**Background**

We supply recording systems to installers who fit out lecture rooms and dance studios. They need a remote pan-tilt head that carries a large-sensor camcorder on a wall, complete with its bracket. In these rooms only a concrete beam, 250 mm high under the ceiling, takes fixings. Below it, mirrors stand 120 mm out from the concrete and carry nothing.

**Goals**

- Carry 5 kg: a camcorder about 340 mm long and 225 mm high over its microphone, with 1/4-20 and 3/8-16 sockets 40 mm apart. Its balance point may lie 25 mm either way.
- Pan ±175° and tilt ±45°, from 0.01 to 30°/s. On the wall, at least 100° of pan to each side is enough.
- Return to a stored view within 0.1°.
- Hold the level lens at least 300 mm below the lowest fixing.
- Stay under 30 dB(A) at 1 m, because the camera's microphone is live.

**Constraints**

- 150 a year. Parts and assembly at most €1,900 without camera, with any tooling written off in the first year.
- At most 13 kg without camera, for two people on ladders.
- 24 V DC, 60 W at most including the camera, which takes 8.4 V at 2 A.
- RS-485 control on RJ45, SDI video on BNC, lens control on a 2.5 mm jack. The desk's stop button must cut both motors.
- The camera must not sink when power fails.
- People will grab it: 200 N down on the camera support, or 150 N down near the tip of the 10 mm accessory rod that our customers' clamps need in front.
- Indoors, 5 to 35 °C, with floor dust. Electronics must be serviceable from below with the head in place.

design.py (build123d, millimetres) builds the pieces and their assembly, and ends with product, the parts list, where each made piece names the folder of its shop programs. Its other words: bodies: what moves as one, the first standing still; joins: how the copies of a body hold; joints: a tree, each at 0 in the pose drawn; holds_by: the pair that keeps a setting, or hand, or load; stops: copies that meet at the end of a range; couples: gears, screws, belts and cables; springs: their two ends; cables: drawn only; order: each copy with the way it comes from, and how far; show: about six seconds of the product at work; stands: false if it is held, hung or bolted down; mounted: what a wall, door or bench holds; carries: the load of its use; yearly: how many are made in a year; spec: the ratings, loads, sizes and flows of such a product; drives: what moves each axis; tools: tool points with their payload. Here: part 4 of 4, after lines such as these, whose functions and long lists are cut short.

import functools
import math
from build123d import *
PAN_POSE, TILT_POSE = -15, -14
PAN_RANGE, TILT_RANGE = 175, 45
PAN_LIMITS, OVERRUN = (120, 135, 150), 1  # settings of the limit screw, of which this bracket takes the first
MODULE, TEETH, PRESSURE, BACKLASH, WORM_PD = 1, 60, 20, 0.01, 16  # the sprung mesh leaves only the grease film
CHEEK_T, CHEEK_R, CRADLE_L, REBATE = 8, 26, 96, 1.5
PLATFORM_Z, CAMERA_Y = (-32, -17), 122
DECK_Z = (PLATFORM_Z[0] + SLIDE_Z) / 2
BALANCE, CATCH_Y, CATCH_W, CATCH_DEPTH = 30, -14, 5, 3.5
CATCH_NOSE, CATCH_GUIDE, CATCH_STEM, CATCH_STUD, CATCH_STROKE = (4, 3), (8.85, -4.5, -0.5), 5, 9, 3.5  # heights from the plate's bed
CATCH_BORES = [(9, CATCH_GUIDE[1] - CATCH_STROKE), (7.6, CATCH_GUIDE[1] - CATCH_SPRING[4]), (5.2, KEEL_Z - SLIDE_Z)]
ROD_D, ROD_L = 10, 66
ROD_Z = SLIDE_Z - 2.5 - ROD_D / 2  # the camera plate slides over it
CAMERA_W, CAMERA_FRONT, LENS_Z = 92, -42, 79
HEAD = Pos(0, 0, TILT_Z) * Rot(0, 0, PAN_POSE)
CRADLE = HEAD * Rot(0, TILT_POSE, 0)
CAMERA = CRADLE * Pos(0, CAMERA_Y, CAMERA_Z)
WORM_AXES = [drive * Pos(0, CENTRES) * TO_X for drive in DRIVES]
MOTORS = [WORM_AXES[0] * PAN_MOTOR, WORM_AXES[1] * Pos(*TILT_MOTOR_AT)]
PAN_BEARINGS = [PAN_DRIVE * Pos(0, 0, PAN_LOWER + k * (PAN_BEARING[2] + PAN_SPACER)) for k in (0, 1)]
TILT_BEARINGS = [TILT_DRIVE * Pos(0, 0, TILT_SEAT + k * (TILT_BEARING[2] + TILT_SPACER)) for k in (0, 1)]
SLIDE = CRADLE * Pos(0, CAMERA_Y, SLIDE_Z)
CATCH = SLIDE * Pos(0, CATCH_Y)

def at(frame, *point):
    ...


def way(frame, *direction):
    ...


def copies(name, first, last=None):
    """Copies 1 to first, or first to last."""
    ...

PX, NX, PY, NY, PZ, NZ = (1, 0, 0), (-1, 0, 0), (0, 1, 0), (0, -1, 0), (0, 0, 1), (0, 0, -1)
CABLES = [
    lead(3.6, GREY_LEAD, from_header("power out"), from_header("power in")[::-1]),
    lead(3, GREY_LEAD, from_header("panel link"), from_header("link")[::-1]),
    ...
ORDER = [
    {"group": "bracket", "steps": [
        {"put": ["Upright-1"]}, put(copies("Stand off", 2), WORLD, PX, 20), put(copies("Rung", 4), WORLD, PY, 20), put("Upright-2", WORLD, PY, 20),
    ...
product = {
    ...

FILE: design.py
    # The head pans 175 degrees each way, to its stop pin. On this bracket the limit screw ends one way at 120, which keeps the camcorder clear of uprights and arm.
    # Pin, limit screw and tilt buffers stand a degree behind the controller's ranges.
    "joints": [
        {"name": "pan", "type": "hinge", "on": "base", "moves": "head", "at": at(PAN_BEARINGS[1], 0, 0, 0), "axis": [0, 0, 1], "range": [-PAN_LIMITS[0] - PAN_POSE, PAN_RANGE - PAN_POSE]},
        {"name": "tilt", "type": "hinge", "on": "head", "moves": "cradle", "at": at(TILT_BEARINGS[1], 0, 0, 0), "axis": way(HEAD, *PY), "range": [-TILT_RANGE - TILT_POSE, TILT_RANGE - TILT_POSE]},
        {"name": "balance", "type": "slide", "on": "cradle", "moves": "camera", "at": at(SLIDE, 0, 0, 0), "axis": way(CRADLE, *PX), "range": [-BALANCE, BALANCE],
         "holds_by": ["Clamp jaw-1", "Camera plate-1"]},
        {"name": "catch", "type": "slide", "on": "cradle", "moves": "catch", "at": at(CATCH, 0, 0, CATCH_GUIDE[1]), "axis": way(CRADLE, *NZ), "range": [0, CATCH_STROKE]},
        *[{"name": f"{axis} {part}", "type": "hinge", "on": body, "moves": f"{axis} {part}", "at": at(places[k], 0, 0, 0), "axis": way(places[k], *PZ)}
          for k, (axis, body) in enumerate((("pan", "base"), ("tilt", "head"))) for part, places in (("worm", WORM_AXES), ("rotor", MOTORS))],
    ],
    "stops": [*[{"joint": "balance", "at": end, "between": ["Camera plate-1", "Catch pin-1"]} for end in (-BALANCE, BALANCE)],
              {"joint": "catch", "at": 0, "between": ["Catch knob-1", "Platform-1"]}, {"joint": "catch", "at": CATCH_STROKE, "between": ["Catch pin-1", "Platform-1"]}],
    "springs": [{"copy": "Catch spring-1", "from": ["cradle", at(CATCH, 0, 0, CATCH_BORES[1][1])], "to": ["catch", at(CATCH, 0, 0, CATCH_GUIDE[1])]}],
    "couples": [
        {"follows": "pan worm", "drive": "pan", "ratio": TEETH, "between": ["Worm-1", "Pan wheel-1"]},
        {"follows": "pan rotor", "drive": "pan worm", "between": ["Motor pulley-1", "Worm pulley-1"], "belt": "Pan belt-1"},
        {"follows": "tilt worm", "drive": "tilt", "ratio": TEETH, "between": ["Worm-2", "Tilt wheel-1"]},
        {"follows": "tilt rotor", "drive": "tilt worm", "between": ["Motor pulley-2", "Worm pulley-2"], "belt": "Tilt belt-1"},
    ],
    "drives": [  # 180 : 1 at 40% efficiency, from 0.06 N m (pan) and 0.14 N m (tilt) at the motors, of which the sprung mesh takes 0.02 when idle; the worms hold without power
        {"joint": "pan", "by": ["Motor-1", "Motor rotor-1"], "rated": 2, "peak": 4, "speed": 30, "brake": False},
        {"joint": "tilt", "by": ["Motor-2", "Motor rotor-2"], "rated": 5, "peak": 10, "speed": 30, "brake": False},
    ],
    "tools": [{"on": "Camera plate-1", "at": at(CAMERA, 0, 0, LENS_Z), "payload_kg": 5}],
    "carries": [{"on": ["Camera plate-1"], "newtons": 50}],
    "cables": CABLES,
    "order": ORDER,
    "show": [
        {"light": True, "seconds": 0.3},
        {"move": {"pan": 55, "tilt": -16}, "seconds": 2},
        {"move": {"pan": 15, "tilt": 32}, "seconds": 1.8},
        {"move": {"pan": -25, "tilt": 10}, "seconds": 1.5},
        {"move": {"pan": 0, "tilt": 0}, "seconds": 1},
    ],
    "stands": False,
    "mounted": [*copies("Wall plate", 2), *copies("Wall anchor", 4)],
    "spec": {
        "grams": 14100,
        "volts": 24, "watts": 60,
        "loads": [{"on": "Accessory rod-1", "newtons": 150, "way": [0, 0, -1], "at": at(CRADLE, 3 - CRADLE_L / 2 - ROD_L, CAMERA_Y, ROD_Z)},
                  {"on": "Platform-1", "newtons": 200, "way": [0, 0, -1], "at": at(CRADLE, 0, CAMERA_Y, DECK_Z)}],  # a hand's pull
    },
}
